**Kick-off: tethered bore crawler with camera**

A university research group studies inspection of narrow pipes and soft-walled passages. It needs a small tethered crawler that carries a camera through them, and will build five a year for its own experiments. This is middle-priced lab equipment: good catalogue parts are fine, but five sets won't pay for tooling.

**Use**
- Bores from 75 mm inside, straight or gently curved, in dry rooms. The crawler may roll over and must drive on with any side down.
- Steerable from the bench.
- At least 30 mm/s. In a soft passage that grips it all round, it must push with 5 N at that speed.
- Stands still on a 10° slope with its drive unpowered.
- About 100 hours of driving a year.

**Limits, without tether**
- 120 mm long, 250 g.
- Another 20 g of experimental sensors, swapped by hand on the outside.

**It must take**
- The group's camera: case 19 mm square and 9 mm deep, with a 14 mm lens reaching 8 mm in front. The passages are dark.
- Its inertial sensor board, 19 × 14.5 mm.
- Its tether: four loose PVC-covered wires, 1.5 mm each. Bench supply 6 V, limited to 1.5 A; the crawler may draw 3.2 W.

**Rough handling**
- A stuck crawler is pulled out by its tether, with up to 60 N.
- It runs into things: 40 N rearward at the nose, off centre.

**Service**
Students must be able to change any wearing part, the drive or the camera with hand tools, without cutting or scrapping anything.

**Our means**
We have lathes, manual and CNC mills, saws, a laser cutter, a sheet-metal and welding corner, filament and resin printers, and an electronics bench. Outside suppliers do powder printing, castings, mouldings, gear cutting, circuit boards and plating, and catalogue parts arrive within days.

# The design

## What a crawler on its back needs

It may land on any side, so all four sides must drive. At the limit it weighs 250 g plus 20 g of sensors, or 2.65 N. A 10° slope asks 2.65 × sin 10° = 0.46 N. The soft passage asks more: 5 N. The structure is sized by the 60 N tether pull and the 40 N knock. Gentle curves allow one rigid body without a hinge.

## One motor to a corner, not to a side

A cart with wheels underneath is stranded once it rolls over. Four sides with one motor each look simple, but flat on a floor only one side touches. If its left and right wheels share a motor, the robot can't steer.

So each motor drives a corner. It turns one front wheel of its own side and, through a mitre pair, the adjoining front wheel of the next side. The left and right wheels on the floor then belong to different motors.

Wheels of 20 mm on axles 22 mm from the centre line make 64 mm across. The tyres' outer edges lie 10.5 mm off each side's middle, so they sweep a circle of 2 × √(32² + 10.5²) = 67.4 mm.

## Driving the rear wheels

Rear motors don't fit. A gearmotor's face lies 13.5 mm behind its axle, and the motor is 39.7 mm long. Two end to end need 2 × 53.2 = 106 mm between axles, while a 120 mm robot on 20 mm wheels has 100.

Eight closed 2GT belts, 3 mm wide, link front and rear wheels 1:1. With 102 belt teeth and 18-tooth pulleys the wheelbase is (102 − 18) × 2 / 2 = 84 mm. The belts' backs run at 6.1 mm radius, 3.9 mm below the tread.

Closed belts need tensioning, so the body is split. The front and rear frames sit on a 25 mm square aluminium tube. Two set screws in the tail push on the tube's end, and slots give the rear frame ±0.8 mm. A one-piece printed body would have no such adjustment.

## Torque through an 8 mm motor

The push of 5 N over four corners is 1.25 N each, or 12.5 mN m at a 10 mm wheel radius. A bought 8 mm, 6 V gearmotor with 256:1 reduction and encoder gives 40 mN m rated and 50 peak at the wheel. At a working 20 mN m it turns the wheels at 208°/s, which is 36 mm/s, and four corners push with 8 N.

The belts are set to about 40 N in all, or 2.5 N a run. A slack run goes loose at 5 N difference, which is 5 × 5.73 = 29 mN m at one rear wheel. Normal driving stays below that; a jammed rear wheel may make its belt jump.

## Keeping small bevel teeth in mesh

The input pair has 15 teeth of module 0.8, brass on resin. The resin teeth are 1.43 mm thick at the pitch line and the brass ones 0.9, because resin is weaker. This leaves 0.18 mm of backlash, so motor and axle must sit accurately.

Four separate motor housings would each add a joint to that chain. Instead, the housings and the camera's pocket are one front frame, sintered from PA12. Motor seats and dowel holes are reamed in one jig from its front face. The nose plate, also PA12, seats on that face with two dowels and carries the front axles. An aluminium 7075 bracket on each gearhead's threaded nose is drawn against a milled land. Each pinion's journal runs in the nose plate, so the gearhead doesn't carry the tooth load alone.

At five a year moulds are out, and milling these hollow frames from solid would take many set-ups.

## Wheels that turn on fixed pins

Tyre, pulley and, in front, gears are printed as one resin wheel, which resolves the serrations and teeth. Each wheel runs on two 3 × 6 × 2.5 mm ball bearings. The axles are bought ground pins, 2.98 × 40 mm, that slide through by hand. A turned 7075 spacer between the inner rings carries an M1.6 set screw, which locks wheel and axle in place. The screw is reached through a hole in the pulley, between the belt's runs.

## Electronics inside the tube

The tube's 21 mm bore takes a controller, 20 × 51.5 mm, in printed grooves. Four 16 × 17 mm ports let a finger mate the plugs. Motor leads enter there under the rear arms; camera and lamp leads run through the tube. Two 3 mm lamps flank the lens. The inertial board is taped on the rear frame, and loop patches take the sensors.

The bridges draw 0.3 A at most, the camera 0.1, the lamps 0.04 and the regulator 0.07. That is 0.51 A, or 3.1 W, behind a 0.63 A fuse.

## A grip on four loose wires

A knot or a round clamp would press the wires on each other. They lie side by side instead, in a ribbed channel 6.4 × 1.25 mm, squeezed by 0.25 / 1.5 = 17%. A slack bend keeps the pull off the plug.

## Assembly and service

The tube goes into the front frame first and is screwed down through the still empty motor bays. Controller, motors, lamps, camera and nose plate follow. The plugs are mated, then the rear frame slides on and the tether is clamped. Wheels go in with their belts already on, and the axles are pushed through.

To change a wheel or belt, slacken the rear frame's lock and tension screws and the wheels' set screws, and slide the axles out. A pair driven by a pinion leaves only after the pair it meshes with at the corner. For the top right pair of wheels, the inertial board is peeled off first. A motor or the camera leaves forward once all wheels and the nose plate are off, but the rear frame must come off too, to reach its plug, and the inertial board's tape must be peeled.

## Check against the brief

- **75 mm bore:** met where it is straight, as the tyres sweep 67.4 mm; bends are to be tested. The inertial sensor's wires leave the underside of its board, where it overhangs the frame, and stay 1.8 mm below tyre level; from the top they would arch about 0.8 mm above it and rub with that side down.
- **Any side down:** met on firm, smooth walls, except with the top down, which isn't shown; soft walls are to be tested. The drive units' screw heads lie only 1.5 mm below the tread and the inertial sensor's chip 0.1 mm, which the board's tape may use up, so a bump or a sagging wall will drag on them. The board needs a lower seat and the screw heads a smooth cover; neither is drawn yet. On an edge between two sides it can't steer, as one motor turns all the wheels there, and on a flat floor its corner gears touch before its tyres. I see no cheap cure with four motors, so a question for the group: is steering with a side down enough, or must it steer on an edge too?
- **Steering:** missed on an edge between two sides; with a side down, to be tested. The tyres must slide sideways, as the track is 17 mm and the wheelbase 84. With the sides opposed I expect 36 × 8.45 / (8.45² + 42²) = 0.17 rad/s, about 10° a second.
- **30 mm/s at 5 N:** met by the motors, with 36 mm/s at 8 N. Tyre grip is to be tested.
- **Hold on 10°:** to be tested. There is no brake, only gearhead friction; if that doesn't hold the 0.46 N, one must be added.
- **Length:** met, 104 mm.
- **Mass:** met on paper. The pieces add up to about 210 g, and the wires and the controller's chips come on top; to be weighed.
- **Camera, inertial board:** met: the pocket is 19.5 mm square, the lens ends 3 mm inside the nose, and the rear frame carries the board. Whether two lamps at 16 mA each light a dark passage is to be tested.
- **20 g of sensors:** met for weight. To stay below the tread they must be under 3.5 mm thick, or 1.9 mm on the top patch; the group has yet to say whether they are.
- **6 V, 3.2 W:** met on paper, 3.1 W. With 0.14 W to spare it must be measured, and the bridges' current limit lowered if need be.
- **60 N tether pull:** to be tested. I estimate the clamp's hold at 63 N once the PVC has relaxed, which is hardly any margin and depends on the printed channel height. The channel must be made longer before release; the length limit leaves 16 mm. The lock screws' slots hold by friction, so the belts may take part of the pull: at worst 60 / 16 = 3.8 N a run, as the tension screws then lift off the tube.
- **40 N knock:** met for the lug. At a lamp's hole, 9.5 mm inside the load, 380 N mm on 48 mm³ gives 8 MPa. Even three times that at the hole's edge stays below sintered PA12's 45 or so. The tyres stand 7 mm further forward and get hit first; their resin is to be tested.
- **100 hours a year:** to be tested; resin teeth, tyres or the motors' brushes may wear out first.
- **Hand-tool service:** met for belts, motors and camera, though a motor or the camera is a long job. Missed for the wheels and bearings: they are bonded together, so a worn one takes the other with it. Before release the bearings must get dry seats, a removable stop and a way to be pushed out past the spacer; this may cost room beside the corner gears. The model doesn't have these changes yet: its bearings are still bonded in, and it still has no cure for steering on an edge.
- **Five a year:** met without tooling.
- **Middle price:** not costed.

The tightest fit is the input mesh. I expect ±0.15 mm of scatter along the pinion, and the backlash is used up at about 0.17. A tight pair needs 0.1 mm faced off the pinion's hub.

design.py (build123d, millimetres) builds the pieces and their assembly, and ends with product, the parts list, where each made piece names the folder of its shop programs. Its other words: bodies: what moves as one, the first standing still; joins: how the copies of a body hold; joints: a tree, each at 0 in the pose drawn; flexible: thin and springy; couples: gears, screws, belts and cables; rolls: how it runs on the floor; cables: drawn only; order: each copy with the way it comes from, and how far; show: about six seconds of the product at work; along: threaded on before the wire is fixed; yearly: how many are made in a year; spec: the ratings, loads, sizes and flows of such a product; drives: what moves each axis; tools: tool points with their payload. Part 1 of 2:

FILE: design.py
"""Tethered bore crawler: four drive units round a square core, sixteen wheels, one gearmotor to each corner."""

import math
from collections import namedtuple
from functools import cache

from build123d import *


# ---------------------------------------------------------------- Sizes
# The nose points to -y. Frame pieces have their origin on the centre line and are drawn as for the top side.
WHEEL_D = 20
OFFSET = 22  # centre line to each axle and each motor
CENTRE = OFFSET + WHEEL_D / 2
AXLE_D, AXLE_L, AXLE_PLAY = 3, 40, 0.02  # the ground pin slides through its bearings and its lug by hand
SLIP = 0.1  # play a side round a lamp or the lens
PRINT_PLAY = 0.25  # play a side in a pocket that is left as sintered
GLUE = 0.05  # play on the diameter of a bonded seat
LEAD_IN, SEAT_LEAD_IN, CORE_LEAD_IN = 0.3, 0.15, 0.8
POCKET_R = 1  # corners of pockets and pilots
M2, M2_CLEAR, M2_HEAD_ROOM, M2_SINK_D = 2, 2.4, 4.4, 4.8  # ISO 273 clearance holes
M2_SINK_HEAD = 4.48  # ISO 10642
M16, M16_CLEAR = 1.6, 1.8

# Belts and pulleys: 2GT profile
BELT_PITCH, BELT_TEETH, BELT_W, BELT_BACK = 2, 102, 3, 0.63
BELT_TOOTH_R, BELT_TOOTH_H, PITCH_LINE = 0.55, 0.75, 0.25
PULLEY_TEETH, PULLEY_W, GROOVE_R = 18, 3.6, 0.62
GROOVE_LIP_R = 0.2  # the rounded lips clear the R0.15 roots of a 2GT belt's teeth
PULLEY_R = PULLEY_TEETH * BELT_PITCH / (2 * math.pi) - PITCH_LINE
WHEELBASE = (BELT_TEETH - PULLEY_TEETH) * BELT_PITCH / 2
FRONT, REAR = -WHEELBASE / 2, WHEELBASE / 2

# Involute mitre gears, all of 12 mm pitch diameter. tooth: its thickness; flank: how deep the flank runs before the round root; cutter: the ball mill that must pass its gaps
Mitre = namedtuple("Mitre", "teeth module pressure tooth addendum flank dedendum outside cutter")
CORNER_GEAR = Mitre(20, 0.6, 25, 0.84, 0.6, 0.55, 0.85, 12.6, 0)  # 0.2 backlash
# The input pair, with 0.18 backlash, shares its pitch unevenly: the resin teeth see 16 MPa at the current limit and 13 at the rated torque.
INPUT_GEAR = Mitre(15, 0.8, 22.5, 1.43, 0.7, 0.6, 1, 12.6, 0)
PINION_GEAR = Mitre(15, 0.8, 22.5, 0.9, 0.7, 0.55, 1.05, 12.2, 1)  # brass
MITRE_FACE, MITRE_BACK = 4.2, 0.3  # apex to the small face; back cone beyond the roots
RIM_D = 8  # the gaps end on this rim, which keeps 1 mm of resin round the bearing
GAP_SIZES = (0.6, 0.85, 1.04)  # sections of a gap from toe to heel, as parts of the cone's length

# Wheels, measured along the axle from the unit's mid-plane
TYRE_END, FRONT_TYRE, REAR_TYRE = 10.5, 6.4, 5.5
SERRATIONS, SERRATION, TREAD_ROWS, TREAD_CUT = 64, 0.25, 4, 0.2
PULLEY_END = TYRE_END + PULLEY_W
GEAR_FLANGE_D, REAR_FLANGE_D, REAR_FLANGE_RIM, REAR_FLANGE_TOP_D = 12.6, 13.2, 0.8, 9.2
HUB_D, HUB_BORE, HUB_STEP = 8, 5.2, 9  # the outer bearing's seat runs in as far as the step
DRIVE_IN, PLAIN_IN, FRONT_OUT, REAR_OUT = 3.8, 5.5, 18, 16.7  # outer faces of the bearings
BEARING_D, BEARING_W, BEARING_INNER_D, BEARING_LIP_D, BALL_D = 6, 2.5, 4, 5.2, 0.8  # MR63ZZ
BALL_CIRCLE = (AXLE_D + BEARING_D) / 4
SPACER_D, SPACER_NECK_D, SPACER_BORE, SPACER_STEP, SPACER_SHOULDER = 5.7, 4.6, AXLE_D, 0.4, HUB_STEP + 0.5  # reamed, so that its set screw can't draw it against the turning wheel
# A set screw locks each spacer on the axle. Its hole in the pulley leans outward, so that a straight key passes between the belt's runs
SET_Z, SET_LEAN, SET_L, SET_TIP_D, SET_HOLE_D = 11.5, 10, 2, 1.2, 1.9
SET_ROOM_D, SET_ROOM = 8, (10.9, 13.2)

# Pinion, measured from its apex
PINION_END, PINION_HUB_D, PINION_BORE_END, PINION_DRILL, PINION_DRILL_END = 10.7, 7, 5.7, 1.9, 5.2
PINION_SCREW_Z, PINION_SCREW_L = 9, 2.5
JOURNAL_D, JOURNAL_PLAY, JOURNAL_END, JOURNAL_BOSS_D, JOURNAL_GAP = 2.5, 0.05, 1.8, 4.4, 0.2  # it runs greased in the lug and takes four fifths of the tooth load off the gearhead

# Core: 25 x 25 x 2 square tube
CORE, CORE_WALL, CORE_R, CORE_FRONT, CORE_REAR, CORE_EDGE = 25, 2, 2.5, -10, 36.5, 0.4
SKIN = CORE / 2
# Both frames are screwed to the core's right and bottom faces; over the other two, and inside, there is room for the tube's and the prints' scatter
SEAT_SIDES, CORE_PLAY, BORE_PLAY = (1, 2), 0.6, 0.4
GUIDE = SKIN - CORE_WALL - BORE_PLAY
PORT_Y, PORT_W, PORT_L, PORT_R = 22, 16, 17, 2  # a finger reaches the plugs through these ports
LIGHTENING_Y = 2.5  # a second port lightens each side that has no screws

# Drive units
UNIT_W, LUG_W, UNIT_EDGE = 13, 10, 0.8
UNIT_TOP, BAY_TOP, UNIT_UNDER = 30.2, 27, 16.2
UNIT_FRONT, WAIST_Y, WAIST_L, BAY_Y, UNIT_REAR = -38.5, -23, 2, -12.5, 13.2
FOOT_W, FOOT_TOP, FOOT_FRONT, FOOT_R = 21, 15.5, -6.5, 2
FOOT_SCREWS, FOOT_SCREW_TOP, FOOT_SCREW_L = (-2, 5), 16.5, 6  # under the motor
UNIT_SCREWS, UNIT_SCREW_D, UNIT_SCREW_L, UNIT_SCREW_PROUD = (-25, -18), 2.5, 4, 0.3
UNIT_SCREW_HEAD, UNIT_SCREW_RIM, UNIT_SCREW_CLEAR, UNIT_SCREW_PITCH = 4.7, 0.4, 2.9, 0.45  # ISO 2009 M2.5
UNIT_SCREW_SINK = UNIT_SCREW_HEAD + 2 * (UNIT_SCREW_RIM - UNIT_SCREW_PROUD)
PINION_ROOM_Y, PINION_ROOM_R, PINION_ROOM_TOP = -34.6, 6.5, 27.3
GEAR_ROOM_X, GEAR_ROOM_R, GEAR_ROOM_FILLET = 2.3, 6.8, 2  # relief round the input gear

# Gearmotor and bracket
MOTOR_D, MOTOR_Y, MOTOR_PLAY, SEAT_PLAY = 8, -28.5, 0.3, 0.03
GEARHEAD_L, CAN_L, ENCODER_L = 17.7, 16, 6
MOTOR_L = GEARHEAD_L + CAN_L + ENCODER_L
NOSE_THREAD, NOSE_PITCH = 5.5, 0.5
SHAFT_D, SHAFT_PLAY, SHAFT_FLAT, SHAFT_L, SHAFT_COLLAR_D = 2, 0.02, 0.7, 7.5, 3
BRACKET_WALL, BRACKET_L, BRACKET_UNDER, BRACKET_TOP, BRACKET_H = 2.5, 14, 4.1, 7, 11
BRACKET_SLOT, BRACKET_STOP = 3, 0.2  # the slot's floor; its end stops the bracket near enough for the countersunk screws to draw it home
LAND_W, LAND_END, LAND_RAMP = UNIT_SCREW_HEAD, -15.5, 1  # the bracket bears on this land in the slot's roof, which is milled true to the gearhead's seat

# Nose plate and camera housing
NOSE_Y, PLATE, LUG_KNEE, LUG_ROOT_R = -45, 22, 25, 1.2
RECESS_D, LENS_D, LENS_Y = 18.6, 14, -42
NOSE_HOLES, NOSE_HOLE_D, NOSE_SCREW_SINK = 12.5, 3.4, 1.1
DOWEL_D, DOWEL_L, DOWEL_X, DOWEL_Z, DOWEL_PRESS, DOWEL_PLAY = 2, 6, 3, 14, 0.03, 0.02  # ISO 2338
CAMERA, CAMERA_FRONT, CAMERA_REAR = 19, -34, -25  # 19 mm camera case with an M12 lens
HOUSING_REAR, ROOM, WEB_W, BOSS_L = -15, 8.9, 7, 6
CHEEK_Y, CHEEK_END = -4, 12  # guides for the controller
INSERT_L, INSERT_WALL = 3, 0.5
PAD_T, PAD_SQUEEZED = 1.5, 1  # foam that takes up the camera's end play
LAMP_D, LAMP_FLANGE_D, LAMP_FLANGE, LAMP_LEGS, LAMP_PITCH = 3, 3.8, 1, 4, 2.54  # 3 mm lamp
LAMP_SLOT_W, LAMP_SLOT_TOP, LAMP_SLOT_END = 3.4, 13.3, -19
CAMERA_LEAD_X, CAMERA_LEAD_W = -6.5, 3.5
WHEEL_ROOM_R = WHEEL_D / 2 + 0.5

# Rear frame
SEAM, SEAM_INNER, SEAM_STEP, WIRE_NOTCH_Y = 14, 15.2, 19.5, 16
RAMP_FROM, RAMP_TO, TAIL_Y, TAIL_R, REAR_FOOT_END = 21, 29, 46, 3, 33
WHEEL_LIFT = 1.5  # the wheels' rooms run this far outward, so that a wheel lifts out of mesh
TAIL_PLATE_Y, RAIL_Y, RAIL_H, FUNNEL_H = 39, 32.5, 7, 4.5
LEAD_ROOM_W, LEAD_ROOM_Y, LEAD_ROOM_TOP, HOLLOW_W, HOLLOW_Y = 9.4, 29, 25, 6, 38
TENSION_TRAVEL, JACK_Z, JACK_L = 1.6, SKIN - CORE_WALL / 2, 8  # two set screws push on the core's end and tension the belts
JACK_Y = CORE_REAR + JACK_L
LOCK_Y, LOCK_SEAT, LOCK_L = 33.5, 15.5, 5  # screws in slots then lock the frame
WINDOW_W, WINDOW = 15, (-3.5, 8.5)  # the tether's plug and a finger pass through the tail

# The tether's clamp squeezes the four wires side by side in a low, ribbed channel against pull, push and twist
CLAMP_Z, CLAMP_END, CLAMP_W, CLAMP_T, SHELF_T = -1, 52, 17.5, 5, 5
CLAMP_Y, CLAMP_SCREW_X, CLAMP_SCREW_L = (TAIL_Y + CLAMP_END) / 2, 5.75, 8
CHANNEL_W, CHANNEL_H, RIB_H, RIB_R, RIB_PITCH = 6.4, 1.25, 0.1, 0.5, 3

# Controller and its JST SH and PH connectors
BOARD_W, BOARD_T, BOARD_FRONT, BOARD_REAR = 20, 1, -14, 37.5
BOARD_PLAY = 0.3
BOARD_SLOT = BOARD_T + BOARD_PLAY
SH_DEPTH, SH_HEIGHT, SH_MATED, SH_FLOOR = 2.9, 4.25, 6.3, 1.3
PH_W, PH_DEPTH, PH_HEIGHT, PH_MATED, PH_FLOOR, PH_PITCH = 9.9, 4.8, 7.6, 9.6, 2.7, 2
MOTOR_SOCKET_X, EDGE_SOCKET_X, SIGNAL_SOCKET_X, PLUG_GRIP = 0.4, 9.4, -5.5, 0.06
CAMERA_SOCKET_Y, SENSOR_SOCKET_Y = 17.5, 25.4  # on top; the lamps' socket is underneath, in the middle of the port

# Sensors and patches
IMU_X, IMU_Y, IMU_W, IMU_L, IMU_T = 2, 26.5, 19, 14.5, 0.8
IMU_PINS, IMU_PIN_PITCH, IMU_PIN_X = 5, 2.54, 8
IMU_CHIP, IMU_CHIP_AT = 4, (-1.7, -3)
IMU_CAPS = ((-7, -3), (-7, 1.5), (-0.3, 5), (3.8, -3.4), (3.8, -1.7), (3.8, 0), (3.8, 1.7))
SHIFTER_Y, SHIFTER_L, SHIFTER_T = 0.5, 13, 1.4
TAPE_Y, TAPE_L, TAPE_T, TAPE_DOWN = 1, 10, 0.15, 24
PATCH_Y, PATCH_W, PATCH_L, PATCH_T, PATCH_R = 1.5, 11.4, 14, 1.5, 1

# Wires
ENCODER_LEAD_D, LEAD_BEND, WIRE_D, WIRE_BEND, TETHER_D, SLEEVE_D = 1.2, 5, 0.7, 2.5, 1.5, 5.4
PACKED = 0.72 * TETHER_D  # from the tether's middle to each of its four wires
PLUG_TOP, PAD_Z, FLANK = BOARD_T / 2 + SH_MATED, BAY_TOP + SHIFTER_T / 2, UNIT_W / 2 + 0.8
SHIFTER_FRONT, SHIFTER_REAR = SHIFTER_Y - SHIFTER_L / 2, SHIFTER_Y + SHIFTER_L / 2
TETHER_Z = BOARD_T / 2 + PH_DEPTH / 2
TETHER_WAY = ((0, CLAMP_END, CLAMP_Z), (-7.5, 71, -3.5), (-16.5, 91, -10), (-23, 118, -16),
              (-25, 160, -24), (-30, 204, -28.5), (-41, 229, -29), (-46, 253, -29), (-46, 295, -29))
TETHER_LAY, TETHER_GATHER, SLEEVE_FROM, SLEEVE_TO = 70, 10, 6, 66

SIDES = [Rot(0, 90 * k, 0) for k in range(4)]
SIDE_NAMES = ("top", "right", "bottom", "left")
UP = (Align.CENTER, Align.CENTER, Align.MIN)
DOWN = (Align.CENTER, Align.CENTER, Align.MAX)
FORWARD, BACKWARD = Rot(90, 0, 0), Rot(-90, 0, 0)  # turn a piece's z toward the nose, or the tail
SET_AXIS = Pos(0, 0, SET_Z) * Rot(SET_LEAN - 90, 0, 0)  # of the set screw in a wheel


# ---------------------------------------------------------------- Shared features
def across(y):
    """The cross-section plane at y; it faces the nose."""
    return Plane.XZ.offset(-y)


def bar(width, y0, y1, z0, z1, x=0, mode=Mode.ADD):
    """A block that runs along the robot."""
    with Locations((x, (y0 + y1) / 2, (z0 + z1) / 2)):
        Box(width, y1 - y0, z1 - z0, mode=mode)


def disc(d, z0, z1, mode=Mode.ADD):
    with Locations((0, 0, z0)):
        Cylinder(d / 2, z1 - z0, align=UP, mode=mode)


def turned(*corners):
    """A solid of revolution about z from (radius, z) corners."""
    with BuildPart() as body:
        with BuildSketch(Plane.XZ):
            Polygon(*corners, align=None)
        revolve(axis=Axis.Z)
    return body.part


def on_axle(y, hand):
    """Puts a piece's z along the axle at y, from the mid-plane toward +x (hand 1) or -x (hand -1)."""
    return Pos(0, y, OFFSET) * Rot(0, 90 * hand, 0)


def square(side, radius, y0, y1):
    with BuildPart() as body:
        with BuildSketch(across(y1)):
            RectangleRounded(side, side, radius)
        extrude(amount=y1 - y0)
    return body.part


def gear_room():
    """The relief that the drive wheel's input gear runs in."""
    with BuildPart() as room:
        disc(2 * GEAR_ROOM_R, GEAR_ROOM_X, UNIT_W)
        fillet(room.edges().sort_by(Axis.Z)[0], GEAR_ROOM_FILLET)
    return on_axle(FRONT, -1) * Rot(0, 0, 90) * room.part


def seat(d, z0, z1):
    """A reamed hole with a lead-in at z0."""
    r, lip = d / 2, math.copysign(SEAT_LEAD_IN, z1 - z0)
    add(turned((0, z0), (r + SEAT_LEAD_IN, z0), (r, z0 + lip), (r, z1), (0, z1)), mode=Mode.SUBTRACT)


def axle_boss(y, left, right):
    """A boss whose spot-faced ends only the inner rings touch, and the reamed seat through it."""
    r, lip = AXLE_D / 2, SEAT_LEAD_IN
    with Locations(on_axle(y, 1)):
        disc(BEARING_INNER_D + lip, -left, right)
        add(turned((0, -left), (r + lip, -left), (r, lip - left), (r, right - lip), (r + lip, right), (0, right)), mode=Mode.SUBTRACT)


def over_core(k):
    """How far a frame's inner face lies from the centre line on side k."""
    return SKIN if k in SEAT_SIDES else SKIN + CORE_PLAY


def core_lead_in(y, k):
    """Bevels the edge of a foot that meets the core's end."""
    with Locations((0, y, over_core(k))):
        Box(CORE, CORE_LEAD_IN * math.sqrt(2), CORE_LEAD_IN * math.sqrt(2), rotation=(45, 0, 0), mode=Mode.SUBTRACT)


def board_slot(y0, y1, mouth):
    """The slot for the controller's edges, with a funnel at its mouth."""
    bar(BOARD_W + BOARD_PLAY, y0, y1, -BOARD_SLOT / 2, BOARD_SLOT / 2, mode=Mode.SUBTRACT)
    with Locations((0, mouth, 0)):
        Box(CORE - 2 * CORE_WALL, FUNNEL_H / math.sqrt(2), FUNNEL_H / math.sqrt(2), rotation=(45, 0, 0), mode=Mode.SUBTRACT)


def channel(way, ribs):
    """The upper (way 1) or lower half of the tether's channel: flared at both ends, with ribs at these distances from its middle."""
    half, floor = (CLAMP_END - TAIL_Y) / 2, CHANNEL_H / 2
    with BuildPart() as room:
        with BuildSketch(Plane.YZ):
            side = [(half, 0), (half, way * (floor + CORE_LEAD_IN)), (half - CORE_LEAD_IN, way * floor)]
            Polygon(*side, *[(-y, z) for y, z in reversed(side)], align=None)
            with Locations(*[(y, way * (floor - RIB_H + RIB_R)) for y in ribs]):
                Circle(RIB_R, mode=Mode.SUBTRACT)
        extrude(amount=CHANNEL_W / 2, both=True)
    return Pos(0, CLAMP_Y, CLAMP_Z) * room.part


# ---------------------------------------------------------------- Frame
@cache
def make_core_tube():
    with BuildPart() as tube:
        add(square(CORE, CORE_R, CORE_FRONT, CORE_REAR))
        chamfer(tube.edges().filter_by(Axis.Y, reverse=True), CORE_EDGE)
        add(square(CORE - 2 * CORE_WALL, CORE_R - CORE_WALL, CORE_FRONT, CORE_REAR), mode=Mode.SUBTRACT)
        for k, side in enumerate(SIDES):
            face = Plane(side * Pos(0, 0, SKIN))
            with BuildSketch(face):
                with Locations(*[(0, y) for y in core_ports(k)]):
                    RectangleRounded(PORT_W, PORT_L, PORT_R)
                for y in core_holes(k):
                    with Locations((0, y)):
                        Circle(M2 / 2)
            extrude(amount=-CORE_WALL, mode=Mode.SUBTRACT)
    return tube.part


def core_ports(k):
    return (PORT_Y,) if k in SEAT_SIDES else (PORT_Y, LIGHTENING_Y)


def core_holes(k):
    """Where the M2 threads lie in side k."""
    return (*FOOT_SCREWS, LOCK_Y) if k in SEAT_SIDES else ()


def unit_screws(k):
    """Two bracket screws at top and bottom, one at left and right."""
    return UNIT_SCREWS[:1] if k % 2 else UNIT_SCREWS


def drive_unit(k):
    half, lug, under = UNIT_W / 2, LUG_W / 2, over_core(k)
    with BuildPart() as unit:
        with BuildSketch(Plane.XY.offset(UNIT_UNDER)):
            flank = [(lug, UNIT_FRONT), (lug, WAIST_Y), (half, WAIST_Y + WAIST_L), (half, UNIT_REAR)]
            Polygon(*flank, *[(-x, y) for x, y in reversed(flank)], align=None)
        extrude(amount=UNIT_TOP - UNIT_UNDER)
        bar(UNIT_W, BAY_Y, UNIT_REAR, BAY_TOP, UNIT_TOP, mode=Mode.SUBTRACT)
        fillet([e for e in unit.edges() if e.center().Z > BAY_TOP - SLIP and abs(e.center().X) > lug - SLIP and abs(e.tangent_at().Y) > 0.5], UNIT_EDGE)
        # Foot on the core
        bar(UNIT_W, FOOT_FRONT, UNIT_REAR, under, UNIT_UNDER)
        with BuildSketch(Plane.XY.offset(under)) as foot:
            with Locations((0, FOOT_FRONT)):
                Rectangle(FOOT_W, UNIT_REAR - FOOT_FRONT, align=(Align.CENTER, Align.MIN))
            fillet(foot.vertices().group_by(Axis.Y)[0], FOOT_R)
        extrude(amount=FOOT_TOP - under)
        core_lead_in(UNIT_REAR, k)
        # A web joins it to the camera housing, and stops against the core's end
        bar(LUG_W, UNIT_FRONT, UNIT_FRONT + BOSS_L, ROOM, UNIT_UNDER)
        bar(WEB_W, UNIT_FRONT, CORE_FRONT, ROOM, UNIT_UNDER)
        bar(WEB_W, CORE_FRONT, FOOT_FRONT, under, UNIT_UNDER)
        # The gearhead's reamed seat, the motor's bore, the bracket's slot and the pinion's room
        with Locations(Pos(0, 0, OFFSET) * BACKWARD):
            seat(MOTOR_D + SEAT_PLAY, MOTOR_Y + BRACKET_STOP, MOTOR_Y + GEARHEAD_L)
            disc(MOTOR_D + MOTOR_PLAY, MOTOR_Y + GEARHEAD_L, UNIT_REAR, Mode.SUBTRACT)
            disc(2 * PINION_ROOM_R, UNIT_FRONT, PINION_ROOM_Y, Mode.SUBTRACT)
        land, roof, land_front = OFFSET + BRACKET_TOP, OFFSET + BRACKET_TOP + PRINT_PLAY, MOTOR_Y - BRACKET_WALL
        bar(MOTOR_D + MOTOR_PLAY, UNIT_FRONT, MOTOR_Y + BRACKET_L + 0.5, OFFSET + BRACKET_SLOT, roof, mode=Mode.SUBTRACT)
        with BuildSketch(Plane.YZ):
            Polygon((land_front - LAND_RAMP, roof), (land_front, land), (LAND_END, land), (LAND_END, roof), align=None)
        extrude(amount=LAND_W / 2, both=True)
        bar(MOTOR_D + MOTOR_PLAY, UNIT_FRONT, MOTOR_Y + BRACKET_STOP, OFFSET + BRACKET_TOP - BRACKET_H - MOTOR_PLAY, OFFSET + BRACKET_SLOT, mode=Mode.SUBTRACT)
        bar(UNIT_W, UNIT_FRONT, PINION_ROOM_Y, UNIT_UNDER, PINION_ROOM_TOP, mode=Mode.SUBTRACT)
        with Locations(*[(0, y, UNIT_TOP) for y in unit_screws(k)]):
            CounterSinkHole(UNIT_SCREW_CLEAR / 2, UNIT_SCREW_SINK / 2, UNIT_TOP - OFFSET, 90)
        if k in SEAT_SIDES:  # the driver reaches the foot screws through the bay's roof, under the patch
            with Locations(*[(0, y, FOOT_SCREW_TOP) for y in FOOT_SCREWS]):
                top, bottom, shank, sink, head = UNIT_TOP - FOOT_SCREW_TOP, SKIN - FOOT_SCREW_TOP, M2_CLEAR / 2, M2_SINK_D / 2, M2_SINK_HEAD / 2
                add(turned((0, top), (0, bottom), (shank, bottom), (shank, shank - head), (sink, sink - head), (sink, top)), mode=Mode.SUBTRACT)
    return unit.part


def cheek():
    """It reaches into the core and carries one edge of the controller."""
    with BuildPart() as plate:
        with BuildSketch(Plane.YZ.offset(ROOM)):
            side = [(CORE_FRONT, WEB_W / 2), (CHEEK_Y, GUIDE), (CHEEK_END, GUIDE)]
            Polygon(*side, *[(y, -z) for y, z in reversed(side)], align=None)
        extrude(amount=GUIDE - ROOM, dir=(1, 0, 0))
        chamfer([e for e in plate.edges().group_by(Axis.Y)[-1] if e.center().X > ROOM + SLIP], 2 * LEAD_IN)
    return plate.part


@cache
def make_front_frame():
    """The camera housing and the four drive units in one, so that the motors' seats and the nose plate's dowels are reamed in one jig."""
    units, guide = [side * drive_unit(k) for k, side in enumerate(SIDES)], cheek()
    with BuildPart() as frame:
        add(square(CORE, CORE_R, UNIT_FRONT, HOUSING_REAR))
        add(units)
        for side in SIDES:
            for hand in (1, -1):
                with Locations(side * on_axle(FRONT, hand)):
                    disc(2 * WHEEL_ROOM_R, PLAIN_IN, CORE, Mode.SUBTRACT)
        # Camera pocket, room for the leads, and the controller's guides
        pocket = CAMERA + 2 * PRINT_PLAY
        add(square(pocket, POCKET_R, UNIT_FRONT, CAMERA_REAR), mode=Mode.SUBTRACT)
        chamfer([e for e in frame.edges().group_by(Axis.Y)[0] if max(abs(e.center().X), abs(e.center().Z)) < pocket / 2 + SLIP], LEAD_IN)
        add(square(2 * ROOM, POCKET_R, CAMERA_REAR, HOUSING_REAR), mode=Mode.SUBTRACT)
        bar(CAMERA_LEAD_W, CAMERA_REAR, HOUSING_REAR, 0, SKIN, x=CAMERA_LEAD_X, mode=Mode.SUBTRACT)  # the slack of the camera's lead
        with Locations(*SIDES[::2]):
            add(guide)
        board_slot(BOARD_FRONT, CHEEK_END, CHEEK_END)
        # Inserts and dowels for the nose plate
        for side in SIDES[::2]:
            with Locations(side * Pos(0, UNIT_FRONT, NOSE_HOLES) * BACKWARD):
                disc(M16 + 2 * INSERT_WALL, 0, INSERT_L + 1, Mode.SUBTRACT)
            with Locations(side * Pos(DOWEL_X, UNIT_FRONT, DOWEL_Z) * BACKWARD):
                seat(DOWEL_D - DOWEL_PRESS, 0, DOWEL_L / 2)
        # The lamps' seats; their wires are laid into slots that open into the pocket
        for side in SIDES[1::2]:
            with Locations(side):
                bar(LAMP_SLOT_W, UNIT_FRONT, LAMP_SLOT_END, 0, LAMP_SLOT_TOP, mode=Mode.SUBTRACT)
            with Locations(side * Pos(0, UNIT_FRONT, NOSE_HOLES) * BACKWARD):
                disc(LAMP_FLANGE_D + 2 * SLIP, 0, LAMP_FLANGE, Mode.SUBTRACT)
    return frame.part


def nose_lug():
    with BuildPart() as lug:
        with BuildSketch(Plane.YZ) as outline:
            with BuildLine():
                Polyline((NOSE_Y, LUG_KNEE), (NOSE_Y, 0), (UNIT_FRONT, 0), (UNIT_FRONT, UNIT_TOP))
                TangentArc((UNIT_FRONT, UNIT_TOP), (NOSE_Y, LUG_KNEE), tangent=(-1, 0))
            make_face()
            fillet(outline.vertices().group_by(Axis.X)[0].sort_by(Axis.Y)[-1], UNIT_EDGE)
        extrude(amount=LUG_W / 2, both=True)
        add(gear_room(), mode=Mode.SUBTRACT)
        with Locations(Pos(0, FRONT, OFFSET) * BACKWARD):  # the pinion's outer bearing
            disc(JOURNAL_BOSS_D, UNIT_FRONT - FRONT, MITRE_FACE - JOURNAL_GAP)
        axle_boss(FRONT, DRIVE_IN, PLAIN_IN)
        with Locations(Pos(0, FRONT, OFFSET) * BACKWARD):
            seat(JOURNAL_D, MITRE_FACE - JOURNAL_GAP, 0)
    return lug.part


@cache
def make_nose_plate():
    lug = nose_lug()
    with BuildPart() as nose:
        with BuildSketch(across(UNIT_FRONT)) as web:
            RectangleRounded(PLATE, PLATE, UNIT_EDGE)
            for turn in (0, 90):
                Rectangle(LUG_W, 2 * (PLATE / 2 + 2 * LUG_ROOT_R), rotation=turn)
            fillet([v for v in web.vertices() if math.isclose(abs(v.X * v.Y), LUG_W * PLATE / 4)], LUG_ROOT_R)
        extrude(amount=UNIT_FRONT - NOSE_Y)
        with Locations(*SIDES):
            add(lug)
        # The square pilot enters the housing and presses the pad on the camera
        add(square(CAMERA, POCKET_R, UNIT_FRONT, CAMERA_FRONT - PAD_SQUEEZED))
        chamfer(nose.edges().group_by(Axis.Y)[-1], LEAD_IN)
        with Locations(across(NOSE_Y)):
            bore, deep = LENS_D / 2 + SLIP, NOSE_Y - CAMERA_FRONT
            add(turned((0, 0), (0, deep), (bore, deep), (bore, NOSE_Y - LENS_Y), (RECESS_D / 2, 0)), mode=Mode.SUBTRACT)
            with Locations((0, NOSE_HOLES), (0, -NOSE_HOLES)):
                CounterBoreHole(M16_CLEAR / 2, NOSE_HOLE_D / 2, NOSE_SCREW_SINK, UNIT_FRONT - NOSE_Y)
        with Locations(across(UNIT_FRONT)):
            with Locations((NOSE_HOLES, 0), (-NOSE_HOLES, 0)):
                seat(LAMP_D + 2 * SLIP, 0, UNIT_FRONT - NOSE_Y)
            with Locations((DOWEL_X, DOWEL_Z), (-DOWEL_X, -DOWEL_Z)):
                seat(DOWEL_D + DOWEL_PLAY, 0, DOWEL_L / 2 + 1)
    return nose.part


def rear_arm(k):
    inner, middle = over_core(k), ((RAMP_FROM + RAMP_TO) / 2, (BAY_TOP + UNIT_TOP) / 2)
    with BuildPart() as arm:
        with BuildSketch(Plane.YZ) as outline:
            with BuildLine():
                Polyline((RAMP_FROM, BAY_TOP), (SEAM, BAY_TOP), (SEAM, SEAM_STEP), (SEAM_INNER, SEAM_STEP), (SEAM_INNER, inner), (TAIL_PLATE_Y, inner),
                         (TAIL_PLATE_Y, PLATE / 2), (TAIL_Y, PLATE / 2), (TAIL_Y, UNIT_TOP), (RAMP_TO, UNIT_TOP))
                TangentArc((RAMP_FROM, BAY_TOP), middle, tangent=(1, 0))
                TangentArc((RAMP_TO, UNIT_TOP), middle, tangent=(-1, 0))
            make_face()
            fillet(outline.vertices().group_by(Axis.X)[-1].sort_by(Axis.Y)[-1], TAIL_R)
        extrude(amount=UNIT_W / 2, both=True)
        fillet([e for e in arm.edges() if abs(e.center().X) > LUG_W / 2 and (e.center().Z > BAY_TOP - SLIP or e.center().Y > TAIL_Y - SLIP)], UNIT_EDGE)
        bar(FOOT_W, SEAM_INNER, REAR_FOOT_END, inner, FOOT_TOP)
        core_lead_in(SEAM_INNER, k)
        for hand in (1, -1):
            with BuildSketch(Plane.YZ.offset(hand * LUG_W / 2)):
                with Locations((REAR, OFFSET + WHEEL_LIFT / 2)):
                    SlotCenterToCenter(WHEEL_LIFT, 2 * WHEEL_ROOM_R, rotation=90)
            extrude(amount=hand * FOOT_W, mode=Mode.SUBTRACT)
            bar(LUG_W, TAIL_PLATE_Y, TAIL_Y, 0, UNIT_TOP, x=hand * LUG_W, mode=Mode.SUBTRACT)
        axle_boss(REAR, PLAIN_IN, PLAIN_IN)
        bar(LEAD_ROOM_W, SEAM, LEAD_ROOM_Y, inner, LEAD_ROOM_TOP, mode=Mode.SUBTRACT)
        bar(HOLLOW_W, LEAD_ROOM_Y, HOLLOW_Y, LOCK_SEAT, LEAD_ROOM_TOP, mode=Mode.SUBTRACT)
        if k in SEAT_SIDES:
            for d, z in ((M2_CLEAR, SKIN), (M2_HEAD_ROOM, LOCK_SEAT)):
                with BuildSketch(Plane.XY.offset(z)):
                    with Locations((0, LOCK_Y)):
                        SlotCenterToCenter(TENSION_TRAVEL, d, rotation=90)
                extrude(amount=UNIT_TOP - SKIN, mode=Mode.SUBTRACT)
    return arm.part


@cache
def make_rear_frame():
    arms = [side * rear_arm(k) for k, side in enumerate(SIDES)]
    with BuildPart() as frame:
        add(square(PLATE, UNIT_EDGE, TAIL_PLATE_Y, TAIL_Y))
        # Rails that take the controller's rear corners
        for hand in (1, -1):
            bar(GUIDE - ROOM, RAIL_Y, TAIL_PLATE_Y, -RAIL_H / 2, RAIL_H / 2, x=hand * (GUIDE + ROOM) / 2)
        chamfer([e for e in frame.edges().group_by(Axis.Y)[0] if abs(e.center().X) > GUIDE - SLIP], 2 * LEAD_IN)
        board_slot(RAIL_Y, BOARD_REAR + TENSION_TRAVEL / 2, RAIL_Y)
        add(arms)
        with Locations(across(TAIL_Y)), Locations((0, JACK_Z), (0, -JACK_Z)):
            disc(M2 + 2 * INSERT_WALL, 0, TAIL_Y - JACK_Y + INSERT_L, Mode.SUBTRACT)
            disc(M2_CLEAR, 0, TAIL_Y - TAIL_PLATE_Y, Mode.SUBTRACT)
        bar(FOOT_W, SEAM, WIRE_NOTCH_Y, FOOT_TOP, LEAD_ROOM_TOP, mode=Mode.SUBTRACT)  # the sensor's wires pass under the top arm's lip
        # The tether's window, and the shelf that it is clamped on
        bar(WINDOW_W, TAIL_PLATE_Y, TAIL_Y, *WINDOW, mode=Mode.SUBTRACT)
        bar(CLAMP_W, TAIL_Y - 1, CLAMP_END, CLAMP_Z - SHELF_T, WINDOW[0])
        bar(CLAMP_W, TAIL_Y, CLAMP_END, WINDOW[0], CLAMP_Z)
        fillet(frame.edges().filter_by(Axis.Z).group_by(Axis.Y)[-1], POCKET_R)
        add(channel(-1, [0]), mode=Mode.SUBTRACT)
        with Locations((CLAMP_SCREW_X, CLAMP_Y, CLAMP_Z), (-CLAMP_SCREW_X, CLAMP_Y, CLAMP_Z)):
            disc(M2 + 2 * INSERT_WALL, -INSERT_L - 1, 0, Mode.SUBTRACT)
    return frame.part


@cache
def make_tether_clamp():
    """Drawn where it sits on the rear frame's shelf."""
    with BuildPart() as clamp:
        bar(CLAMP_W, TAIL_Y, CLAMP_END, CLAMP_Z, CLAMP_Z + CLAMP_T)
        fillet(clamp.edges().filter_by(Axis.Z), POCKET_R)
        add(channel(1, [-RIB_PITCH / 2, RIB_PITCH / 2]), mode=Mode.SUBTRACT)
        with Locations((CLAMP_SCREW_X, CLAMP_Y, CLAMP_Z), (-CLAMP_SCREW_X, CLAMP_Y, CLAMP_Z)):
            disc(M2_CLEAR, 0, CLAMP_T, Mode.SUBTRACT)
    return clamp.part


@cache
def make_motor_bracket():
    """Its origin is on the motor's axis, at the gearhead's face."""
    with BuildPart() as bracket:
        with BuildSketch(across(0)):
            with Locations((0, BRACKET_TOP)):
                Rectangle(MOTOR_D, BRACKET_H, align=(Align.CENTER, Align.MAX))
            Circle(NOSE_THREAD / 2, mode=Mode.SUBTRACT)
        extrude(amount=BRACKET_WALL)
        bar(MOTOR_D, 0, BRACKET_L, BRACKET_UNDER, BRACKET_TOP)
        with Locations(*[(0, y - MOTOR_Y, BRACKET_TOP) for y in UNIT_SCREWS]):
            Hole(UNIT_SCREW_D / 2, BRACKET_TOP)
    return bracket.part


# ---------------------------------------------------------------- Wheels and gears
def mitre_blank(gear):
    """Corners (radius, distance from the apex) of a mitre gear's blank, from its small face to its back."""
    r, s, outside = gear.module * gear.teeth / 2, math.sqrt(0.5), gear.outside / 2
    slope, back = (r - gear.addendum * s) / (r + gear.addendum * s), (gear.dedendum + MITRE_BACK) * s
    return [(MITRE_FACE / slope, MITRE_FACE), (outside, outside * slope), (outside, 2 * r - outside), (r - back, r + back)]


def gap_section(gear, size):
    """A gap's plane, three points on its flank and the bottom of its round root. Toward the toe the flanks are eased to pass the cutter."""
    r, s, pressure = gear.module * gear.teeth / 2, math.sqrt(0.5), math.radians(gear.pressure)
    cone = r / s  # radius of the spur gear that the back cone unrolls to

    def flank(height):
        at = math.acos(cone * math.cos(pressure) / (cone + height))
        turn = (math.pi * gear.module - gear.tooth) / (2 * cone) + (math.tan(at) - at) - (math.tan(pressure) - pressure)
        return Vector((cone + height) * math.sin(turn), (cone + height) * math.cos(turn) - cone) * size

    low, middle, high = map(flank, (-gear.flank, 0, 1.15 * gear.addendum))
    ease = Vector(max(gear.cutter / 2 - low.X, 0), 0)
    return Plane((r * size, 0, r * size), x_dir=(0, 1, 0), z_dir=(-s, 0, -s)), [low + ease, middle + ease / 3, high], Vector(0, -gear.dedendum * size)


@cache
def mitre(gear, first_gap):
    """A straight mitre gear with its apex at the origin and its back toward +z; the first gap lies so many degrees from +x."""
    with BuildPart() as gap:
        for size in GAP_SIZES if gear.cutter else GAP_SIZES[::2]:
            plane, right, root = gap_section(gear, size)
            left = [Vector(-p.X, p.Y) for p in right]
            with BuildSketch(plane):
                with BuildLine():
                    ThreePointArc(*right)
                    Line(right[2], left[2])
                    ThreePointArc(*left)
                    ThreePointArc(left[0], root, right[0])
                make_face()
        loft(ruled=True)
    blank = mitre_blank(gear)
    with BuildPart() as body:
        add(turned((0, MITRE_FACE), *blank, (0, blank[-1][1])))
        with PolarLocations(0, gear.teeth, first_gap):
            add(gap.part, mode=Mode.SUBTRACT)
    return body.part


@cache
def tyre_and_pulley(start):
    """The serrated, cross-cut tyre and the pulley beside it."""
    wave = [Vector(WHEEL_D / 2 - SERRATION * (0.5, 0, 0.5, 1)[i % 4], 0).rotate(Axis.Z, 90 * (i - 1) / SERRATIONS) for i in range(4 * SERRATIONS + 1)]
    with BuildPart() as body:
        with BuildSketch(Plane.XY.offset(start)):
            make_face([Edge.make_three_point_arc(*wave[i:i + 3]) for i in range(0, 4 * SERRATIONS, 2)])
        extrude(amount=TYRE_END - start)
        with BuildSketch(Plane.XZ):
            with Locations(*[(WHEEL_D / 2, start + (TYRE_END - start) * row / TREAD_ROWS) for row in range(1, TREAD_ROWS)]):
                Polygon((-TREAD_CUT, 0), (TREAD_CUT, -2 * TREAD_CUT), (TREAD_CUT, 2 * TREAD_CUT), align=None)
        revolve(axis=Axis.Z, mode=Mode.SUBTRACT)
        with BuildSketch(Plane.XY.offset(TYRE_END)) as pulley:
            Circle(PULLEY_R)
            with PolarLocations(PULLEY_R - BELT_TOOTH_H + BELT_TOOTH_R, PULLEY_TEETH, 90):
                Circle(GROOVE_R, mode=Mode.SUBTRACT)
            fillet([v for v in pulley.vertices() if abs(v.Y) > SLIP], GROOVE_LIP_R)
        extrude(amount=PULLEY_W)
    return body.part


def corner_gear(first_gap):
    add(Pos(0, 0, OFFSET) * Rot(180, 0, 0) * mitre(CORNER_GEAR, first_gap))
    disc(GEAR_FLANGE_D, PULLEY_END, OFFSET - mitre_blank(CORNER_GEAR)[-1][1])
    disc(RIM_D, PULLEY_END, OFFSET - MITRE_FACE)


def hub_bores(inner, faces):
    """Two bonded seats: the inner bearing stops on a shoulder, the outer one on the spacer. Between them lies the room for the spacer's set screw, and its way in."""
    disc(HUB_BORE, inner, HUB_STEP, Mode.SUBTRACT)
    seat(BEARING_D + GLUE, faces[0], inner + BEARING_W)
    seat(BEARING_D + GLUE, faces[1], HUB_STEP)
    disc(SET_ROOM_D, *SET_ROOM, Mode.SUBTRACT)
    with Locations(SET_AXIS):
        disc(SET_HOLE_D, 0, WHEEL_D / 2, Mode.SUBTRACT)


@cache
def make_drive_wheel():
    """Input gear, tyre, pulley and corner gear in one."""
    with BuildPart() as wheel:
        add(tyre_and_pulley(FRONT_TYRE))
        corner_gear(180 / CORNER_GEAR.teeth)
        add(mitre(INPUT_GEAR, 90))
        disc(RIM_D, MITRE_FACE, FRONT_TYRE)
        hub_bores(DRIVE_IN, (MITRE_FACE, OFFSET - MITRE_FACE))
    return wheel.part


@cache
def make_corner_wheel():
    """The neighbouring unit's drive wheel turns it through the corner gear."""
    with BuildPart() as wheel:
        add(tyre_and_pulley(FRONT_TYRE))
        corner_gear(0)
        disc(HUB_D, PLAIN_IN, FRONT_TYRE)
        hub_bores(PLAIN_IN, (PLAIN_IN, OFFSET - MITRE_FACE))
    return wheel.part


@cache
def make_rear_wheel():
    with BuildPart() as wheel:
        add(tyre_and_pulley(REAR_TYRE))
        add(turned((0, PULLEY_END), (REAR_FLANGE_D / 2, PULLEY_END), (REAR_FLANGE_D / 2, PULLEY_END + REAR_FLANGE_RIM), (REAR_FLANGE_TOP_D / 2, REAR_OUT), (0, REAR_OUT)))
        hub_bores(PLAIN_IN, (PLAIN_IN, REAR_OUT))
    return wheel.part


@cache
def make_pinion():
    """Its origin is the apex. The hub stops on the collar of the motor's shaft, and a set screw bears on the shaft's flat."""
    journal = (JOURNAL_D - JOURNAL_PLAY) / 2
    with BuildPart() as pinion:
        add(mitre(PINION_GEAR, 0))
        add(turned((0, JOURNAL_END), (journal - LEAD_IN, JOURNAL_END), (journal, JOURNAL_END + LEAD_IN), (journal, MITRE_FACE), (0, MITRE_FACE)))
        disc(PINION_HUB_D, mitre_blank(PINION_GEAR)[-1][1], PINION_END)
        chamfer(pinion.edges().sort_by(Axis.Z)[-1], SEAT_LEAD_IN)
        seat(SHAFT_D, PINION_END, PINION_BORE_END)
        r = PINION_DRILL / 2
        add(turned((0, PINION_BORE_END), (r, PINION_BORE_END), (r, PINION_DRILL_END), (0, PINION_DRILL_END - r / math.tan(math.radians(59)))), mode=Mode.SUBTRACT)
        with Locations(Pos(0, 0, PINION_SCREW_Z) * Rot(0, 90, 0)):
            disc(M2, 0, PINION_HUB_D, Mode.SUBTRACT)
    return pinion.part


def spacer(inner, outer):
    """It lies between a wheel's inner rings, is kept near the axis by the wheel's bore, and is locked on the axle by a set screw."""
    start, end, r, land, neck = inner + BEARING_W, outer - BEARING_W, SPACER_BORE / 2, BEARING_INNER_D / 2, SPACER_NECK_D / 2
    with BuildPart() as collar:
        add(turned((r, start + SEAT_LEAD_IN), (r + SEAT_LEAD_IN, start), (land, start), (neck, start + SPACER_STEP), (neck, SPACER_SHOULDER),
                   (SPACER_D / 2, SPACER_SHOULDER), (SPACER_D / 2, end - SPACER_STEP), (land, end), (r + SEAT_LEAD_IN, end), (r, end - SEAT_LEAD_IN)))
        with Locations(SET_AXIS):
            disc(M16, 0, SPACER_D, Mode.SUBTRACT)
    return collar.part


@cache
def make_drive_spacer():
    return spacer(DRIVE_IN, FRONT_OUT)


@cache
def make_corner_spacer():
    return spacer(PLAIN_IN, FRONT_OUT)


@cache
def make_rear_spacer():
    return spacer(PLAIN_IN, REAR_OUT)


# ---------------------------------------------------------------- Controller, patch and pad
@cache
def make_controller():
    """The bare board."""
    with BuildPart() as board:
        bar(BOARD_W, BOARD_FRONT, BOARD_REAR, 0, BOARD_T)
    return board.part


@cache
def make_loop_patch():
    with BuildPart() as patch:
        with BuildSketch():
            RectangleRounded(PATCH_W, PATCH_L, PATCH_R)
        extrude(amount=PATCH_T)
    return patch.part


@cache
def make_camera_pad():
    """As cut, before the pilot squeezes it."""
    with BuildPart() as pad:
        with BuildSketch():
            RectangleRounded(CAMERA, CAMERA, POCKET_R)
            Circle(LENS_D / 2 + SLIP, mode=Mode.SUBTRACT)
        extrude(amount=PAD_T)
    return pad.part


# ---------------------------------------------------------------- Bought parts
@cache
def make_belt():
    reach = PULLEY_R - BELT_TOOTH_H + BELT_TOOTH_R
    straight = [(FRONT + BELT_PITCH * (i + 0.5), way * reach) for i in range(round(WHEELBASE / BELT_PITCH)) for way in (1, -1)]
    wraps = [Vector(way * REAR, 0) + Vector(way * reach, 0).rotate(Axis.Z, 360 / PULLEY_TEETH * (i + 0.5) - 90) for i in range(PULLEY_TEETH // 2) for way in (1, -1)]
    with BuildPart() as belt:
        with BuildSketch():
            with Locations(*straight, *wraps):
                Circle(BELT_TOOTH_R)
            add(SlotCenterToCenter(WHEELBASE, 2 * (PULLEY_R + BELT_BACK), mode=Mode.PRIVATE) - SlotCenterToCenter(WHEELBASE, 2 * PULLEY_R, mode=Mode.PRIVATE))
        extrude(amount=BELT_W)
    return belt.part


@cache
def make_axle():
    with BuildPart() as pin:
        disc(AXLE_D - AXLE_PLAY, 0, AXLE_L)
        chamfer(pin.edges().filter_by(GeomType.CIRCLE), LEAD_IN)
    return pin.part


@cache
def make_inner_ring():
    with BuildPart() as ring:
        disc(BEARING_INNER_D, 0, BEARING_W)
        disc(AXLE_D, 0, BEARING_W, Mode.SUBTRACT)
        with Locations((0, 0, BEARING_W / 2)):
            Torus(BALL_CIRCLE, BALL_D / 2 + AXLE_PLAY, mode=Mode.SUBTRACT)
    return ring.part


@cache
def make_outer_ring():
    r, lip, shield, sunk = BEARING_D / 2, BEARING_LIP_D / 2, BEARING_INNER_D / 2 + GLUE, 0.2
    with BuildPart() as ring:
        add(turned((lip, 0), (r - SLIP, 0), (r, SLIP), (r, BEARING_W - SLIP), (r - SLIP, BEARING_W), (lip, BEARING_W),
                   (lip, BEARING_W - sunk), (shield, BEARING_W - sunk), (shield, sunk), (lip, sunk)))
        with Locations((0, 0, BEARING_W / 2)):
            Torus(BALL_CIRCLE, BALL_D / 2)
    return ring.part


@cache
def make_gearmotor():
    """Gearhead, motor and encoder behind a threaded nose; the shaft points to +z."""
    with BuildPart() as motor:
        disc(NOSE_THREAD, 0, BRACKET_WALL)
        disc(MOTOR_D, -GEARHEAD_L, 0)
        disc(MOTOR_D - SLIP, -GEARHEAD_L - CAN_L, -GEARHEAD_L)
        disc(MOTOR_D, -MOTOR_L, -GEARHEAD_L - CAN_L)
        chamfer(motor.edges().filter_by(GeomType.CIRCLE).sort_by(Axis.Z)[0], LEAD_IN)
        disc(SHAFT_D + GLUE, -BRACKET_WALL, BRACKET_WALL, Mode.SUBTRACT)
    return motor.part


@cache
def make_gearmotor_shaft():
    collar = MOTOR_Y - FRONT - PINION_END
    with BuildPart() as shaft:
        disc(SHAFT_D - SHAFT_PLAY, -BRACKET_WALL, SHAFT_L)
        chamfer(shaft.edges().sort_by(Axis.Z)[-1], 0.2)
        disc(SHAFT_COLLAR_D, BRACKET_WALL + GLUE, collar)
        with Locations((SHAFT_FLAT, 0, collar + LEAD_IN)):
            Box(SHAFT_D, SHAFT_D, SHAFT_L, align=(Align.MIN, Align.CENTER, Align.MIN), mode=Mode.SUBTRACT)
    return shaft.part


@cache
def make_unit_screw():
    r, head = UNIT_SCREW_D / 2, UNIT_SCREW_HEAD / 2
    with BuildPart() as screw:
        add(turned((0, 0), (0, -UNIT_SCREW_L), (r - LEAD_IN, -UNIT_SCREW_L), (r, LEAD_IN - UNIT_SCREW_L), (r, r - head - UNIT_SCREW_RIM), (head, -UNIT_SCREW_RIM), (head, 0)))
        Box(2 * head, 0.6, 0.6, align=DOWN, mode=Mode.SUBTRACT)
    return screw.part


def countersunk_screw(length):
    """ISO 10642 M2."""
    with BuildPart() as screw:
        r, head, tip = M2 / 2, M2_SINK_HEAD / 2, 0.2
        add(turned((0, 0), (0, -length), (r - tip, -length), (r, tip - length), (r, r - head), (head, 0)))
        with BuildSketch():
            RegularPolygon(0.65, 6, major_radius=False)
        extrude(amount=-0.9, mode=Mode.SUBTRACT)
    return screw.part


def pan_screw(d, length):
    """ISO 7045."""
    with BuildPart() as screw:
        disc(2 * d, 0, 0.8 * d)
        fillet(screw.edges().sort_by(Axis.Z)[-1], 0.45 * d)
        disc(d, -length, 0)
        chamfer(screw.edges().sort_by(Axis.Z)[0], 0.12 * d)
        with Locations((0, 0, 0.8 * d)):
            for turn in (0, 90):
                Box(d, 0.22 * d, 0.45 * d, rotation=(0, 0, turn), align=DOWN, mode=Mode.SUBTRACT)
    return screw.part


def set_screw(d, length):
    """ISO 4026."""
    with BuildPart() as screw:
        disc(d, -length, 0)
        chamfer(screw.edges().sort_by(Axis.Z)[0], 0.12 * d)
        with BuildSketch():
            RegularPolygon(0.22 * d, 6, major_radius=False)
        extrude(amount=-0.39 * length, mode=Mode.SUBTRACT)
    return screw.part


@cache
def make_clamp_screw():
    """ISO 4762 M2."""
    with BuildPart() as screw:
        disc(3.8, 0, M2)
        disc(M2, -CLAMP_SCREW_L, 0)
        chamfer(screw.edges().sort_by(Axis.Z)[0], 0.12 * M2)
        with BuildSketch(Plane.XY.offset(M2)):
            RegularPolygon(0.75, 6, major_radius=False)
        extrude(amount=-1.1, mode=Mode.SUBTRACT)
    return screw.part

@cache
def make_dowel():
    with BuildPart() as pin:
        disc(DOWEL_D, 0, DOWEL_L)
        chamfer(pin.edges().filter_by(GeomType.CIRCLE), 0.2)
    return pin.part


def insert(d):
    with BuildPart() as bush:
        disc(d + 2 * INSERT_WALL, -INSERT_L, 0)
        disc(d, -INSERT_L, 0, Mode.SUBTRACT)
    return bush.part


@cache
def make_camera():
    with BuildPart() as camera:
        add(square(CAMERA, POCKET_R, CAMERA_FRONT, CAMERA_REAR))
        with Locations(across(CAMERA_FRONT)):
            r, front = LENS_D / 2, CAMERA_FRONT - LENS_Y
            add(turned((0, 0), (6, 0), (6, 3), (r, 3), (r, front - LEAD_IN), (r - LEAD_IN, front), (r - 1, front), (2.5, front - 0.8), (0, front - 0.5)))
    return camera.part


@cache
def make_lamp():
    with BuildPart() as lamp:
        disc(LAMP_D, 0, 5.2)
        fillet(lamp.edges().sort_by(Axis.Z)[-1], LAMP_D / 2 - SLIP)
        disc(LAMP_FLANGE_D, 0, LAMP_FLANGE)
        with GridLocations(LAMP_PITCH, 0, 2, 1):
            Box(0.5, 0.5, LAMP_LEGS, align=DOWN)
    return lamp.part


def socket(width, depth, height, floor):
    """A shrouded header that opens toward +z, with a key on one wall."""
    with BuildPart() as shell:
        Box(width, depth, height, align=UP)
        with Locations((0, 0, floor)):
            Box(width - 1, depth - 0.8, height, align=UP, mode=Mode.SUBTRACT)
            with Locations((0, depth / 2 - 0.4)):
                Box(1, 0.6, height - floor, align=UP)
    return shell.part


def plug(width, depth, height, floor, mated):
    """The crimp housing, where it stands in its socket."""
    with BuildPart() as shell:
        with Locations((0, 0, floor)):
            Box(width - 1 + PLUG_GRIP, depth - 0.8, height - floor, align=UP)
            with Locations((0, depth / 2 - 0.4)):
                Box(1, 0.6, height - floor, align=UP, mode=Mode.SUBTRACT)
        with Locations((0, 0, height)):
            Box(width - 1, depth - SLIP, mated - height, align=UP)
    return shell.part


@cache
def make_imu_board():
    with BuildPart() as board:
        with BuildSketch():
            Rectangle(IMU_W, IMU_L)
            with Locations((-IMU_PIN_X + 2, IMU_L / 2 + 0.5), (IMU_PIN_X - 4, IMU_L / 2 + 0.5)):
                Circle(1.6, mode=Mode.SUBTRACT)
            with Locations((IMU_PIN_X, 0)), GridLocations(0, IMU_PIN_PITCH, 1, IMU_PINS):
                Circle(0.5, mode=Mode.SUBTRACT)
        extrude(amount=IMU_T)
    return board.part


@cache
def make_imu_chip():
    with BuildPart() as chip:
        Box(IMU_CHIP, IMU_CHIP, 0.9, align=UP)
    return chip.part


@cache
def make_imu_part():
    """A chip capacitor or resistor."""
    with BuildPart() as part:
        Box(2, 1.1, 0.6, align=UP)
    return part.part


@cache
def make_level_shifter():
    with BuildPart() as board:
        Box(UNIT_W, SHIFTER_L, SHIFTER_T, align=UP)
        fillet(board.edges().filter_by(Axis.Y).group_by(Axis.Z)[-1], SHIFTER_T - SLIP)
    return board.part


@cache
def make_tape():
    """It lies over the level shifter and down both flanks of the unit."""
    with BuildPart() as tape:
        for grow, mode in ((TAPE_T, Mode.ADD), (0, Mode.SUBTRACT)):
            with BuildSketch(across(TAPE_L / 2)) as section:
                with Locations((0, TAPE_DOWN - BAY_TOP)):
                    Rectangle(UNIT_W + 2 * grow, BAY_TOP - TAPE_DOWN + SHIFTER_T + grow, align=(Align.CENTER, Align.MIN))
                fillet(section.vertices().group_by(Axis.Y)[-1], SHIFTER_T - SLIP + grow)
            extrude(amount=TAPE_L, mode=mode)
    return tape.part


# ---------------------------------------------------------------- Places
BODY = Pos(0, 0, CENTRE)
UNITS = [BODY * side for side in SIDES]
MOTOR_AT = Pos(0, MOTOR_Y, OFFSET)

# Each wheel: side, kind, copy, spacer, y, hand, and its bearings' outer faces
WHEELS = [
    *[(k, "drive", f"Drive wheel-{k + 1}", f"Drive spacer-{k + 1}", FRONT, -1, DRIVE_IN, FRONT_OUT) for k in range(4)],
    *[(k, "corner", f"Corner wheel-{k + 1}", f"Corner spacer-{k + 1}", FRONT, 1, PLAIN_IN, FRONT_OUT) for k in range(4)],
    *[(k, "rear drive", f"Rear wheel-{k + 1}", f"Rear spacer-{k + 1}", REAR, -1, PLAIN_IN, REAR_OUT) for k in range(4)],
    *[(k, "rear corner", f"Rear wheel-{k + 5}", f"Rear spacer-{k + 5}", REAR, 1, PLAIN_IN, REAR_OUT) for k in range(4)],
]
# The two front wheels that mesh at each motor's corner; the first is the corner's axis, and a lower corner's is the one on the floor.
CORNERS = [(0, 7), (1, 4), (2, 5), (6, 3)]
HUBS = [UNITS[k] * on_axle(y, hand) * Rot(0, 0, 180 * (y == REAR)) for k, _, _, _, y, hand, _, _ in WHEELS]  # each set screw faces along its belt
BEARINGS = [hub * Pos(0, 0, z) for hub, (*_, inner, outer) in zip(HUBS, WHEELS) for z in (inner, outer - BEARING_W)]
SET_TIP = ((AXLE_D - AXLE_PLAY) / 2 + SET_TIP_D / 2 * math.sin(math.radians(SET_LEAN))) / math.cos(math.radians(SET_LEAN))  # where the screw meets the axle
PINIONS = [unit * Pos(0, FRONT, OFFSET) * BACKWARD for unit in UNITS]
BELTS = [unit * on_axle(0, hand) * Pos(0, 0, TYRE_END + (PULLEY_W - BELT_W) / 2) * Rot(0, 0, 90) for hand in (-1, 1) for unit in UNITS]
BRACKET_SCREWS = [(k, y) for k in range(4) for y in unit_screws(k)]
CORE_SCREWS = [(k, y) for k in SEAT_SIDES for y in FOOT_SCREWS]
CLAMP_SCREWS = [BODY * Pos(hand * CLAMP_SCREW_X, CLAMP_Y, CLAMP_Z) for hand in (1, -1)]

# Top and bottom motors plug into the board's faces, right and left into its edges.
BOARD_FACE = Pos(0, 0, BOARD_T / 2)
UPRIGHT_PORT = BOARD_FACE * Pos(MOTOR_SOCKET_X, PORT_Y, 0) * Rot(0, 0, 90)
EDGE_PORT = Pos(-(BOARD_T + SH_DEPTH) / 2, PORT_Y, EDGE_SOCKET_X - SH_HEIGHT) * Rot(0, 0, 90)
MOTOR_PORTS = [unit * (EDGE_PORT if k % 2 else UPRIGHT_PORT) for k, unit in enumerate(UNITS)]
SIGNAL_SOCKETS = ((0, CAMERA_SOCKET_Y), (2, PORT_Y), (0, SENSOR_SOCKET_Y))  # camera, lamps and sensor: side, and place along the board
SIGNAL_PORTS = [UNITS[k] * BOARD_FACE * Pos(SIGNAL_SOCKET_X, y, 0) * Rot(0, 0, 90) for k, y in SIGNAL_SOCKETS]
TETHER_PORT = BODY * Pos(0, BOARD_REAR - PH_HEIGHT, TETHER_Z) * BACKWARD
IMU_AT = BODY * Pos(IMU_X, IMU_Y, UNIT_TOP)
PATCH_AT = [BODY * Pos(-0.8, 0, BAY_TOP + SHIFTER_T + TAPE_T), *[unit * Pos(0, PATCH_Y, BAY_TOP) for unit in UNITS[1:]]]


def point(place, x=0, y=0, z=0):
    return [round(v, 3) for v in (place * Pos(x, y, z)).position]


def way(place, x=0, y=0, z=0):
    return [round(a - b, 3) for a, b in zip(point(place, x, y, z), point(place))]


# ---------------------------------------------------------------- Wiring
def cable(d, colour, stations):
    """stations: (place, direction) pairs, measured from the centre line."""
    return {"d": d, "finish": f"{colour} plastic", "through": [["frame", point(BODY, *at), [round(v, 3) for v in Vector(along).normalized()]] for at, along in stations]}


def wire(colour, *corners):
    """A hook-up wire along straight runs, bent round each corner."""
    spots = [Vector(corner) for corner in corners]
    runs = [(b - a).normalized() for a, b in zip(spots, spots[1:])]
    stations = [(spots[0], runs[0])]
    for at, before, after in zip(spots[1:], runs, runs[1:]):
        cut = WIRE_BEND * math.tan(math.radians(before.get_angle(after)) / 2)
        stations += [(at - before * cut, before), (at + after * cut, after)]
    return cable(WIRE_D, colour, [*stations, (spots[-1], runs[-1])])


def motor_lead(k, d, colour, row):
    """From the encoder's end cap, round into the core's port; row is its place along the plug."""
    unit, port = BODY.inverse() * UNITS[k], BODY.inverse() * MOTOR_PORTS[k]
    back, inward = way(unit, y=1), way(unit, z=-1)
    return cable(d, colour, [(point(unit * MOTOR_AT, 0, MOTOR_L, row), back), (point(unit, 0, PORT_Y - LEAD_BEND, OFFSET + row), back),
                             (point(unit, 0, PORT_Y + row, OFFSET - LEAD_BEND), inward), (point(port, x=row, z=SH_MATED), inward)])


def pin(at, n):
    """Where way n (0 to 3) of a signal plug lies along its row."""
    return at + n - 1.5


def sensor_wire(colour, n):
    """Out of the underside of the inertial board's header, to stay below the tread, and over to the level shifter."""
    x, y, end = IMU_X + IMU_PIN_X, IMU_Y + (2 - n) * IMU_PIN_PITCH, n * 0.9 - 3.5
    return wire(colour, (x, y, UNIT_TOP), (x - 0.6, y - 0.8, UNIT_TOP - 0.8), (end + 3.75, 14, UNIT_TOP - 0.4), (end, 9, PAD_Z), (end, SHIFTER_REAR, PAD_Z))


def into_seam(x, y, n):
    """Down a flank of the top unit, into the seam and through the core's port to the sensor plug."""
    lane, high, end = n * 0.7 - 4.2, PLUG_TOP + 3 + n * 0.6, pin(SENSOR_SOCKET_Y, n)
    return (x, y, SEAM_STEP - 1), (lane, y, FOOT_TOP + 1), (lane, y + 4.5, high), (SIGNAL_SOCKET_X, end, high), (SIGNAL_SOCKET_X, end, PLUG_TOP)
